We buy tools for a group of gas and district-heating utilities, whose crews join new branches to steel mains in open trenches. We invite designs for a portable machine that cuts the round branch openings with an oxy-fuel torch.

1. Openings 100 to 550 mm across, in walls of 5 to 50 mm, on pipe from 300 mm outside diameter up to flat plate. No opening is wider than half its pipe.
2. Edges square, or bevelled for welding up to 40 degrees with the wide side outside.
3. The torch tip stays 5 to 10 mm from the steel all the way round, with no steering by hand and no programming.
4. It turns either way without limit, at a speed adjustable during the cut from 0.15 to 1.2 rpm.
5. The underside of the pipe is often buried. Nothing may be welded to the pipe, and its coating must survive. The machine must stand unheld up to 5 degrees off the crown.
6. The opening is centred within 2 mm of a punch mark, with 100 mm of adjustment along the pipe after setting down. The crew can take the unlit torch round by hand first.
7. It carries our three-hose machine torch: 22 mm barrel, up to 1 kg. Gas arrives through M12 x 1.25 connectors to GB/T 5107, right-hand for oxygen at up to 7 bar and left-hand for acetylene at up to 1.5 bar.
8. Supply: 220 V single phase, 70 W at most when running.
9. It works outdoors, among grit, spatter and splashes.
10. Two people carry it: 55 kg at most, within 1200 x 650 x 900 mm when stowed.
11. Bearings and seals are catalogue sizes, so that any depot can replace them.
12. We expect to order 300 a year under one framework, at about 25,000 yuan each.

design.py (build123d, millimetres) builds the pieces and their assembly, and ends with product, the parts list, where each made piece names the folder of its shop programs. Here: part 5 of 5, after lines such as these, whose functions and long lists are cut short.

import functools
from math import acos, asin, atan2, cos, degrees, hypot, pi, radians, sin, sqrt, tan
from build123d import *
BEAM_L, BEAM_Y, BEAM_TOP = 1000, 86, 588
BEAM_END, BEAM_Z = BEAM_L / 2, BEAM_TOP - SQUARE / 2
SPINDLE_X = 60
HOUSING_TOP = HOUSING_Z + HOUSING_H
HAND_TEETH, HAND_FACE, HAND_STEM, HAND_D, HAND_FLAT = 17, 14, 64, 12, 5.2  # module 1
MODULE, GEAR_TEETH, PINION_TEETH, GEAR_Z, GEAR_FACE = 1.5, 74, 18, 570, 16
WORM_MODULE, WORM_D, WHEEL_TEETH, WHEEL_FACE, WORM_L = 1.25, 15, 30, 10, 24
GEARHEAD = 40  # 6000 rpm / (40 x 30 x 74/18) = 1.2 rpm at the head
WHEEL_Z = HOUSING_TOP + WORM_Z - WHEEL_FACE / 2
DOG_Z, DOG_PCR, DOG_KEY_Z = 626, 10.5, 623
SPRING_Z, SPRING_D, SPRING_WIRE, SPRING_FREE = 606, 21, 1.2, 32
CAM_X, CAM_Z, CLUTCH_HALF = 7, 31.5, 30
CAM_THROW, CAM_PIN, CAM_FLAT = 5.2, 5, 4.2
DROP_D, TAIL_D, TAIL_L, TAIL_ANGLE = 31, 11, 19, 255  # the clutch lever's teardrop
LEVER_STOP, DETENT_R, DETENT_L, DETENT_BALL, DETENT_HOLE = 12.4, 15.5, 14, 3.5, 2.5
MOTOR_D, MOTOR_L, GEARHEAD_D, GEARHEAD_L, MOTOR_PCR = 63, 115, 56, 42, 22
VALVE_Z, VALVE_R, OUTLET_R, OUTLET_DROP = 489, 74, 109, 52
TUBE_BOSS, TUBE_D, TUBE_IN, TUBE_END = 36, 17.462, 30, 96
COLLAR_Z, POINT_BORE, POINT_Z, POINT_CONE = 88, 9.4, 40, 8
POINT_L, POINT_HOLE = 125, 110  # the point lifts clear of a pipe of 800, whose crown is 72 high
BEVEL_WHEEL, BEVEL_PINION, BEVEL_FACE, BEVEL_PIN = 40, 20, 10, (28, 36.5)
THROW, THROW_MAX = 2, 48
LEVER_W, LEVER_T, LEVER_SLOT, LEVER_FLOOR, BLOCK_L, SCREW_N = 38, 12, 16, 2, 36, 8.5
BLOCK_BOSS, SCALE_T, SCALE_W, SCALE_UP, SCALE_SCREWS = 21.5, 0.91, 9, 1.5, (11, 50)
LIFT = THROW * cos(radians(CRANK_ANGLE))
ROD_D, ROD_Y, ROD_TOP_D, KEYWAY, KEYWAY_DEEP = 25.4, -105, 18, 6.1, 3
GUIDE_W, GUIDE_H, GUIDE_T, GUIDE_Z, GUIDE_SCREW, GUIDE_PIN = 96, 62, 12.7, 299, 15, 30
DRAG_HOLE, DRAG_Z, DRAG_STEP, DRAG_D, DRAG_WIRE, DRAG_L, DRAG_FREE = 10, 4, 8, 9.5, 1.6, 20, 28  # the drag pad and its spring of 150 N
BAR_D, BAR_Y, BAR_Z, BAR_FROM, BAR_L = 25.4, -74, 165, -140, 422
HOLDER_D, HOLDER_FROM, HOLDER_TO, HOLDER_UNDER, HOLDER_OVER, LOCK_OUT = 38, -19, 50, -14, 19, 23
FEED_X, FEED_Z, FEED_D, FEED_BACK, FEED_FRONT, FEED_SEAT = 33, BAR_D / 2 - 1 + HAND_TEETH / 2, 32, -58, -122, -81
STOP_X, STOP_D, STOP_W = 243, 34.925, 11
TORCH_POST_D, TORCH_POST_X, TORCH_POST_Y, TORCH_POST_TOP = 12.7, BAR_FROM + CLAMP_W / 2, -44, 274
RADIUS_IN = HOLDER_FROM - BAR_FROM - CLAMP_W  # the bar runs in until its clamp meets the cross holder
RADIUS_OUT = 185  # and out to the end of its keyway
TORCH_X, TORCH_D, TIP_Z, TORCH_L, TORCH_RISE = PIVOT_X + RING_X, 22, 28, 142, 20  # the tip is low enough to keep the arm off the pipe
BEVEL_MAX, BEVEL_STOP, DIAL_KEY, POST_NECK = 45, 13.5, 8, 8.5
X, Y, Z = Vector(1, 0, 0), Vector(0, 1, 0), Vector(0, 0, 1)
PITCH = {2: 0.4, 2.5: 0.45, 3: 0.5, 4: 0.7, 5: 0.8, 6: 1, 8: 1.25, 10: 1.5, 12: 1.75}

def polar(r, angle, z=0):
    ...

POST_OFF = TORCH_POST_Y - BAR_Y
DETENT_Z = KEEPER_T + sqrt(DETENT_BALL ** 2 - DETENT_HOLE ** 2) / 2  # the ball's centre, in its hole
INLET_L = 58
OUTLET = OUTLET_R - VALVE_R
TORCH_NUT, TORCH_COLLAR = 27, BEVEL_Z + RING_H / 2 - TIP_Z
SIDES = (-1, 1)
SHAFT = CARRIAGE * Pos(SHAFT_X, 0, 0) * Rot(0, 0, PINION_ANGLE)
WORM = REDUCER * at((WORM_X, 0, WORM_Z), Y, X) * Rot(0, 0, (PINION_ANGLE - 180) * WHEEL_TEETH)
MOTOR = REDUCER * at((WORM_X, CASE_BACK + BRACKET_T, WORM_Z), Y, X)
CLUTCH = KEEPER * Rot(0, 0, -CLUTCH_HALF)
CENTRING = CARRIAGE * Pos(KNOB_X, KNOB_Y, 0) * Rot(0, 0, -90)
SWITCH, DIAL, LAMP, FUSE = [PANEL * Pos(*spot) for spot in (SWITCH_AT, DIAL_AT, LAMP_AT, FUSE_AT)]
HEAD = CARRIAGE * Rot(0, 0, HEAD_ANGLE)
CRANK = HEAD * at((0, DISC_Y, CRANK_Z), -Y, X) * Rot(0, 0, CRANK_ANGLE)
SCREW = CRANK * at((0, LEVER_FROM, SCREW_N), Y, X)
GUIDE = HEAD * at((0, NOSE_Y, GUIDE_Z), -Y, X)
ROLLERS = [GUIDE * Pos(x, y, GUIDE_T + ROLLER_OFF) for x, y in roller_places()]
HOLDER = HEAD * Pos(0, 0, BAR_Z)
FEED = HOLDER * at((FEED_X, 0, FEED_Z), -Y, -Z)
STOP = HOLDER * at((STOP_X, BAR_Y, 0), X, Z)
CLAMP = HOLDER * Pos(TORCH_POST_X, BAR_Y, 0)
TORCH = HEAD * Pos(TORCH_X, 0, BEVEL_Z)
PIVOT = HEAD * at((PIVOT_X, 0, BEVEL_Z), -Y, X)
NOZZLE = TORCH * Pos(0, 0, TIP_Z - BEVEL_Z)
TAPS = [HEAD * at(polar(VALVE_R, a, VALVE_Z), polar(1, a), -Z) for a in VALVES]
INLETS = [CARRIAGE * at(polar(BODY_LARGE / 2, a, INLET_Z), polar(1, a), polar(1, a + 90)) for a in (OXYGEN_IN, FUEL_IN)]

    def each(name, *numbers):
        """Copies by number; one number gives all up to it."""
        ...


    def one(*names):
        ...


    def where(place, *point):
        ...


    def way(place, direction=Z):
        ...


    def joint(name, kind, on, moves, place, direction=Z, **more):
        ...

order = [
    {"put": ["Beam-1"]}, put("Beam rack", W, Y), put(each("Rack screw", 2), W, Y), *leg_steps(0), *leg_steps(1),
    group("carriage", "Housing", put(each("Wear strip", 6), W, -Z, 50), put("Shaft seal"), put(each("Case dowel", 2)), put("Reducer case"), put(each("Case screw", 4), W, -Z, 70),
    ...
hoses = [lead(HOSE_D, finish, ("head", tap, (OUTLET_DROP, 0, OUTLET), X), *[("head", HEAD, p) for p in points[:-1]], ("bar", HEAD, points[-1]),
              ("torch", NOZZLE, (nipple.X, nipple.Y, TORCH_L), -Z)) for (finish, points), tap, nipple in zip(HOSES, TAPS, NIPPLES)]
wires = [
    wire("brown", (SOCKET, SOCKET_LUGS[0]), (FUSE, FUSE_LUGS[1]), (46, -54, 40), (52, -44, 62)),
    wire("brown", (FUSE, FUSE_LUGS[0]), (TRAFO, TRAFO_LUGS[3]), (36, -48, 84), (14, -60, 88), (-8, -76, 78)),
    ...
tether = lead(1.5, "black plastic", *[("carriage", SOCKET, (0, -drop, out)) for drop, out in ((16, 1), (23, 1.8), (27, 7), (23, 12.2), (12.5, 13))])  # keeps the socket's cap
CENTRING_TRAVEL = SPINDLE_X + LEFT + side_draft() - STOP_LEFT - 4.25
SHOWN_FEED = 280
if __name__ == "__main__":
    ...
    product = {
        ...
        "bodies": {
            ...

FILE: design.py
            "carriage": one("Housing", "Bottom plate", "Reducer case", "Reducer lid", "Pinion bearing outer", "Lid bearing outer", "Worm bearing outer", "Worm bush", "Worm liner", "Keeper",
                            "Clutch washer", "Shaft seal", "Motor bracket", "Motor case", "Phasing cap", "Phasing screw",
                            "Phasing nut", "Fixed shaft", "Bevel wheel", "Wheel pin", "Steady bearing inner",  # the shaft can be turned in its cap to phase the crank
                            "Distributor body", "Oxygen inlet", "Fuel inlet", "Control box", "Box front", "Speed board", "Transformer", "Mains socket", "Socket nut",
                            "Socket cap", "Earth stud", "Bracket earth stud", "Panel earth stud", "Stud nut", "Gland", "Gland nut", "Panel",
                            "Direction switch", "Potentiometer", "Lamp", "Lamp nut", "Fuse holder", "Fuse nut")
            + [copy for name, count in (("Plate screw", 5), ("Plate dowel", 2), ("Strap", 2), ("Strap screw", 4), ("Gib screw", 2), ("Case screw", 4), ("Case dowel", 2), ("Lid screw", 3),
                                        ("Keeper screw", 2), ("Bracket screw", 3), ("Motor screw", 4), ("Cap screw", 3), ("Distributor screw", 4), ("Gas plug", 2), ("Box screw", 4),
                                        ("Lower gib screw", 2), ("Wear strip", 8), ("Gas seal", 5), ("Panel gasket", 2), ("Side gasket", 2),
                                        ("Floor nut", 4), ("Clinch nut", 4), ("Standoff", 4), ("Board screw", 4), ("Transformer screw", 4), ("Panel screw", 4),
                                        ("Toothed washer", 3), ("Earth tag", 3), ("Earth nut", 3), ("Control nut", 2), ("Spindle bearing outer", 2)) for copy in each(name, count)],
            "centring knob": one("Hand pinion-1", "Centring knob", "Wheel screw-1"),
            "pinion shaft": one("Pinion shaft", "Pinion bearing inner", "Lid bearing inner", "Shaft washer", "Shaft screw", "Dog key", "Clutch spring"),
            "dog": one("Dog") + each("Dog pin", 2),
            "worm wheel": one("Wheel sleeve", "Wheel key", "Worm wheel") + each("Sleeve liner", 2),
            "worm": one("Worm", "Worm bearing inner", "Gearhead output"),
            "armature": one("Motor armature"),
            "clutch lever": one("Clutch cam", "Cam pin", "Clutch lever", "Lever pin", "Lever screw", "Detent"),
            "detent ball": one("Detent ball"),
            "switch knob": one("Switch shaft", "Switch knob", "Control screw-1"),
            "speed knob": one("Potentiometer shaft", "Speed knob", "Control screw-2"),
            "head": one("Spindle", "Main gear", "Gear key", "Spindle nut", "Head flange", "Distributor rotor", "Steady bearing outer", "Head case", "Back cover", "Table plate",
                        "Crank bearing outer", "Tail bearing outer", "Guide plate", "Drag spring", "Guide cover", "Rating plate", "Centre tube", "Tube screw", "Centre collar",
                        "Point screw", "Hose tie", "Gear hub", "Pressure plate", "Disc spring", "Hub nut", "Access screw") + each("Gas plug", 3, 5)
            + [copy for name, count in (("Spindle bearing inner", 2), ("Spindle screw", 3), ("Flange screw", 4), ("Valve stub", 3), ("Valve body", 3), ("Valve nut", 3),
                                        ("Spindle washer", 3), ("Hub dowel", 2), ("Slip lining", 2), ("Guide pin", 2), ("Guide key", 2),
                                        ("Cover screw", 4), ("Cover dowel", 2), ("Handle", 2), ("Handle plug", 2), ("Handle pin", 2), ("Handle screw", 2), ("Table screw", 4), ("Guide screw", 2),
                                        ("Roller stud", 4), ("Stud screw", 4), ("Roller bearing inner", 4), ("Roller clip", 4), ("Guard screw", 4)) for copy in each(name, count)],
            "point": one("Centre point"),
            "drag pad": one("Drag pad"),
            **{f"needle {k}": [f"Valve needle-{k}"] for k in (1, 2, 3)},
            "crank": one("Crankshaft", "Crank bearing inner", "Tail bearing inner", "Bevel pinion", "Pinion pin", "Stroke lever", "Stroke scale")
            + each("Disc screw", 4) + each("End plate", 2) + each("End screw", 4) + each("Scale screw", 2),
            "stroke knob": one("Stroke screw", "Stroke knob", "Knob screw"),
            "block": one("Stroke block", "Crank pin", "Crank roller inner"),
            "crank roller": one("Crank roller outer"),
            **{f"roller {k}": [f"Roller-{k}", f"Roller bearing outer-{k}", f"Roller circlip-{k}"] for k in range(1, 5)},
            "slide": one("Yoke", "Slide rod", "Cross holder", "Rod pin", "Radius lock") + each("Yoke screw", 2) + each("Holder screw", 2),
            "handwheel": one("Hand pinion-2", "Handwheel", "Wheel screw-2"),
            "bar": one("Radius bar", "Post clamp", "Clamp screw", "Height lock"),
            "collar": one("Stop collar", "Collar screw"),
            "torch post": one("Torch post", "Swivel arm", "Arm screw", "Bevel stop", "Bevel lock"),
            "torch holder": one("Swivel pin", "Swivel spring", "Swivel washer", "Swivel screw", "Bevel dial", "Torch holder", "Torch screw") + each("Dial pin", 2),
            "torch": one("Torch", "Tip"),
        },
        "joins": [
            *[[f"Gusset-{2 * k - 1}", f"Gusset web-{k}", "weld"] for k in (1, 2)],  # TIG from outside, ground flush
            *[[f"Foot angle-{k}", f"Foot-{k}", "weld"] for k in (1, 2)],  # MIG
            ["Box front-1", "Control box-1", "weld"],  # TIG all round, ground flush
            *[[copy, "Distributor body-1", "solder"] for copy in each("Gas plug", 2)],  # silver-brazed by torch, as are those in the rotor
            *[[copy, "Distributor rotor-1", "solder"] for copy in each("Gas plug", 3, 5) + each("Valve stub", 3)],
            *[[copy, *one(seat), "press"] for seat, copies in {
                "Housing": each("Plate dowel", 2) + each("Case dowel", 2) + one("Shaft seal"),
                "Bottom plate": one("Spindle bearing outer"), "Reducer case": one("Worm bush"), "Worm bush": one("Worm liner"), "Wheel sleeve": one("Worm wheel") + each("Sleeve liner", 2), "Gear hub": each("Hub dowel", 2),
                "Pinion shaft": one("Pinion bearing inner"), "Worm": one("Worm bearing inner"), "Dog": each("Dog pin", 2),
                "Clutch cam": one("Cam pin"), "Clutch lever": one("Lever pin"), "Fixed shaft": one("Wheel pin", "Steady bearing inner"),
                "Control box": each("Floor nut", 4) + each("Standoff", 4), "Box front": each("Clinch nut", 4), "Panel": one("Panel earth stud"),  # these clinch into the sheet
                "Head case": each("Cover dowel", 2), "Back cover": each("Handle pin", 2), "Cross holder": one("Rod pin"),
                "Crankshaft": one("Crank bearing inner", "Tail bearing inner", "Pinion pin"), "Stroke block": one("Crank pin"), "Crank pin": one("Crank roller inner"),
                "Guide plate": each("Guide pin", 2), "Centre tube": one("Centre collar"), "Swivel arm": one("Bevel stop"), "Torch holder": one("Swivel pin") + each("Dial pin", 2),
                **{f"Roller stud-{k}": [f"Roller bearing inner-{k}"] for k in range(1, 5)},
                **{f"Roller-{k}": [f"Roller bearing outer-{k}"] for k in range(1, 5)}, **{f"Handle-{k}": [f"Handle plug-{k}"] for k in (1, 2)},
            }.items() for copy in copies],
            *[[copy, "Housing-1", "glue"] for copy in each("Wear strip", 6)], *[[f"Wear strip-{6 + k}", f"Strap-{k}", "glue"] for k in (1, 2)],  # epoxy
            ["Rating plate-1", "Guide cover-1", "glue"], *[[copy, "Box front-1", "glue"] for copy in each("Panel gasket", 2) + each("Side gasket", 2)], ["Post clamp-1", "Radius bar-1", "clamp"],
        ],
        "joints": [
            joint("centring", "slide", "frame", "carriage", Pos(SPINDLE_X, BEAM_Y, BEAM_Z), X, range=[-round(CENTRING_TRAVEL, 1), 0], holds_by=["Gib screw-1", "Beam-1"]),
            joint("centring knob", "hinge", "carriage", "centring knob", CENTRING * Pos(0, 0, HOUSING_TOP)),
            joint("rotation", "hinge", "carriage", "head", HEAD * Pos(0, 0, GEAR_Z)),
            joint("pinion shaft", "hinge", "carriage", "pinion shaft", SHAFT * Pos(0, 0, GEAR_Z)),
            joint("dog", "slide", "pinion shaft", "dog", SHAFT * Pos(0, 0, DOG_Z), Z, range=[-round(2 * CAM_THROW * sin(radians(CLUTCH_HALF)), 1), 0]),
            joint("worm wheel", "hinge", "carriage", "worm wheel", SHAFT * Pos(0, 0, WHEEL_Z + WHEEL_FACE / 2)),
            joint("worm", "hinge", "carriage", "worm", WORM),
            joint("armature", "hinge", "carriage", "armature", MOTOR * Pos(0, 0, GEARHEAD_L + MOTOR_L / 2)),
            joint("clutch", "hinge", "carriage", "clutch lever", CLUTCH, range=[0, 2 * CLUTCH_HALF], holds_by=["Detent ball-1", "Keeper-1"]),
            joint("detent", "slide", "clutch lever", "detent ball", CLUTCH * Pos(polar(DETENT_R, TAIL_ANGLE, DETENT_Z)), range=[0, 0.8]),
            joint("direction", "hinge", "carriage", "switch knob", SWITCH, range=[-45, 45], holds_by=["Direction switch-1", "Switch shaft-1"]),
            joint("speed", "hinge", "carriage", "speed knob", DIAL, range=[-150, 150], holds_by=["Potentiometer-1", "Potentiometer shaft-1"]),
            *[joint(name, "screw", "head", f"needle {k}", tap, range=[0, 1440], pitch=1) for k, (name, tap) in enumerate(zip(("fuel", "preheat oxygen", "cutting oxygen"), TAPS), 1)],
            joint("centre point", "slide", "head", "point", HEAD * Pos(0, 0, COLLAR_Z), Z, range=[-POINT_Z, TUBE_END + POINT_HOLE - POINT_L - POINT_Z], comes_out=True,
                  holds_by=["Point screw-1", "Centre point-1"]),
            joint("crank", "hinge", "head", "crank", CRANK),
            joint("stroke", "slide", "crank", "block", CRANK * Pos(0, THROW, SCREW_N), Y, range=[-THROW, THROW_MAX - THROW]),
            joint("stroke knob", "hinge", "crank", "stroke knob", SCREW),
            joint("crank roller", "hinge", "block", "crank roller", CRANK * Pos(0, THROW, BLOCK_BOSS + 2.5)),
            joint("lift", "slide", "head", "slide", HEAD * Pos(0, ROD_Y, GUIDE_Z), Z, range=[round(-THROW_MAX - LIFT, 1), round(THROW_MAX - LIFT, 1)]),
            joint("drag pad", "slide", "head", "drag pad", GUIDE * Pos(0, 0, DRAG_STEP), range=[0, 1]),
            *[joint(f"roller {k}", "hinge", "head", f"roller {k}", place) for k, place in enumerate(ROLLERS, 1)],
            # Radii from 40 to 318; even at 40 the bar's tail clears the feet at both ends of the carriage's travel
            joint("radius", "slide", "slide", "bar", HOLDER * Pos(0, BAR_Y, 0), -X, range=[-RADIUS_IN, RADIUS_OUT], holds_by=["Radius lock-1", "Radius bar-1"]),
            joint("handwheel", "hinge", "slide", "handwheel", FEED * Pos(0, 0, -FEED_FRONT), range=[round(degrees(end / HAND_TEETH * 2), 1) for end in (-RADIUS_OUT, RADIUS_IN)]),
            joint("collar", "slide", "bar", "collar", STOP * Pos(0, 0, STOP_W / 2), range=[HOLDER_TO - STOP_X, BAR_FROM + BAR_L - STOP_X], comes_out=True,
                  holds_by=["Collar screw-1", "Radius bar-1"]),
            # with the torch raised in its ring, down to 7 over a flat plate; over a pipe the post goes 26 lower
            joint("torch height", "turn-slide", "bar", "torch post", CLAMP * Pos(0, POST_OFF, 0), Z, range={"slide": [-41, 48], "turn": [-60, 45]}, comes_out=True,
                  after={"torch": TORCH_RISE}, holds_by=["Height lock-1", "Torch post-1"]),
            joint("bevel", "hinge", "torch post", "torch holder", PIVOT * Pos(0, 0, -TORCH_POST_Y), range=[-BEVEL_MAX, BEVEL_MAX], holds_by=["Bevel lock-1", "Swivel pin-1"]),
            joint("torch", "slide", "torch holder", "torch", TORCH, range=[0, TORCH_COLLAR - TORCH_NUT], comes_out=True, holds_by=["Torch holder-1", "Torch-1"]),
        ],
        "stops": [
            {"joint": "centring", "at": 0, "between": ["Housing-1", "Stop screw-2"]}, {"joint": "centring", "at": -round(CENTRING_TRAVEL, 1), "between": ["Housing-1", "Stop screw-1"]},
            {"joint": "radius", "at": -RADIUS_IN, "between": ["Post clamp-1", "Cross holder-1"]}, {"joint": "radius", "at": RADIUS_OUT, "between": ["Radius lock-1", "Radius bar-1"]},
            {"joint": "collar", "at": HOLDER_TO - STOP_X, "between": ["Stop collar-1", "Cross holder-1"]},
            {"joint": "stroke", "at": -THROW, "between": ["Stroke block-1", "End plate-1"]}, {"joint": "stroke", "at": THROW_MAX - THROW, "between": ["Stroke block-1", "End plate-2"]},
            *[{"joint": "bevel", "at": s * BEVEL_MAX, "between": ["Bevel dial-1", "Bevel stop-1"]} for s in SIDES],
            *[{"joint": "clutch", "at": angle, "between": ["Lever pin-1", "Keeper-1"]} for angle in (0, 2 * CLUTCH_HALF)],
        ],
        "loops": [{"between": ["slide", "crank roller"], "type": "slot", "at": where(CRANK, 0, THROW, BLOCK_BOSS + 2.5), "axis": way(CRANK), "along": way(HEAD, X)}],
        "couples": [
            {"follows": "pinion shaft", "drive": "rotation", "ratio": -GEAR_TEETH / PINION_TEETH, "between": ["Pinion shaft-1", "Main gear-1"]},
            {"follows": "worm wheel", "drive": "pinion shaft", "ratio": 1, "between": ["Wheel sleeve-1", "Dog pin-1"]},  # only while the dog is in
            {"follows": "worm", "drive": "worm wheel", "ratio": WHEEL_TEETH, "between": ["Worm-1", "Worm wheel-1"]},
            {"follows": "armature", "drive": "worm", "ratio": GEARHEAD, "between": ["Motor armature-1", "Gearhead output-1"], "unit": True},
            {"follows": "crank", "drive": "rotation", "ratio": BEVEL_WHEEL / BEVEL_PINION, "between": ["Bevel pinion-1", "Bevel wheel-1"], "planet": True},
            {"follows": "centring", "drive": "centring knob", "ratio": -radians(HAND_TEETH / 2), "between": ["Beam rack-1", "Hand pinion-1"]},
            {"follows": "radius", "drive": "handwheel", "ratio": -radians(HAND_TEETH / 2), "between": ["Radius bar-1", "Hand pinion-2"]},
            {"follows": "stroke", "drive": "stroke knob", "ratio": -PITCH[8] / 360, "between": ["Stroke block-1", "Stroke screw-1"]},
        ],
        "followers": [{"joint": "dog", "between": ["Dog-1", "Cam pin-1"], "toward": 1}, {"joint": "detent", "between": ["Detent ball-1", "Keeper-1"], "toward": -1},
                      {"joint": "drag pad", "between": ["Drag pad-1", "Slide rod-1"], "toward": 1}],
        "springs": [{"copy": "Clutch spring-1", "from": ["pinion shaft", where(SHAFT, 0, 0, SPRING_Z)], "to": ["dog", where(SHAFT, 0, 0, DOG_Z)]},
                    {"copy": "Drag spring-1", "from": ["head", where(GUIDE, 0, 0, DRAG_Z - DRAG_L)], "to": ["drag pad", where(GUIDE, 0, 0, DRAG_Z)]}],

        # The cut asks 17 N m at most: seals 7, the slide's weight 5.2, its drag 4.3. The motor would give 190; the main gear's hub slips at the peak,
        # 2 faces x 0.11 x 5.3 kN x 34.5 mm, and the gears bear 75. The hub lies above the bevel gears, so a slip leaves the saddle in phase
        "drives": [{"joint": "rotation", "by": ["Motor case-1", "Motor armature-1"], "rated": 20, "peak": 40, "speed": 7.3}],
        "tools": [{"on": "Tip-1", "at": where(NOZZLE), "payload_kg": 1}],
        "cables": [*hoses, *wires, tether],
        "order": order,
        "show": [
            {"move": {"stroke knob": -6480, "handwheel": -SHOWN_FEED, "centre point": 30, "torch height.slide": 20, "fuel": 500, "preheat oxygen": 500}, "seconds": 1.2},
            {"move": {"collar": HOLDER_TO - STOP_X + radians(SHOWN_FEED) * HAND_TEETH / 2, "bevel": 30, "cutting oxygen": 1080, "direction": -45, "speed": -90}, "seconds": 0.7},
            {"move": {"rotation": 360}, "seconds": 5, "steady": True},
            {"move": {"bevel": 0, "cutting oxygen": 0, "direction": 0, "centring knob": 400}, "seconds": 0.8},
        ],
        "spec": {
            "size": [1060, 560, 820], "grams": 46300,
            "volts": 220, "watts": 70, "hot": {"Tip-1": 250},
            "loads": [{"joint": "rotation", "newton_metres": 40}, {"in": "Distributor body-1", "bar": 7}, *[{"on": handle, "newtons": 230, "way": [0, 0, 1]} for handle in each("Handle", 2)]],
            "flows": [{"of": "oxygen" if k else "acetylene", "bar": 3.5 if k else 1, "in": where(INLETS[k == 0], 0, 0, INLET_L - 34), "out": where(tap, OUTLET_DROP - 20, 0, OUTLET),
                       "open": {name: 1440}, "shut": {name: 0}, "bore": 2} for k, (name, tap) in enumerate(zip(("fuel", "preheat oxygen", "cutting oxygen"), TAPS))],
        },
    }
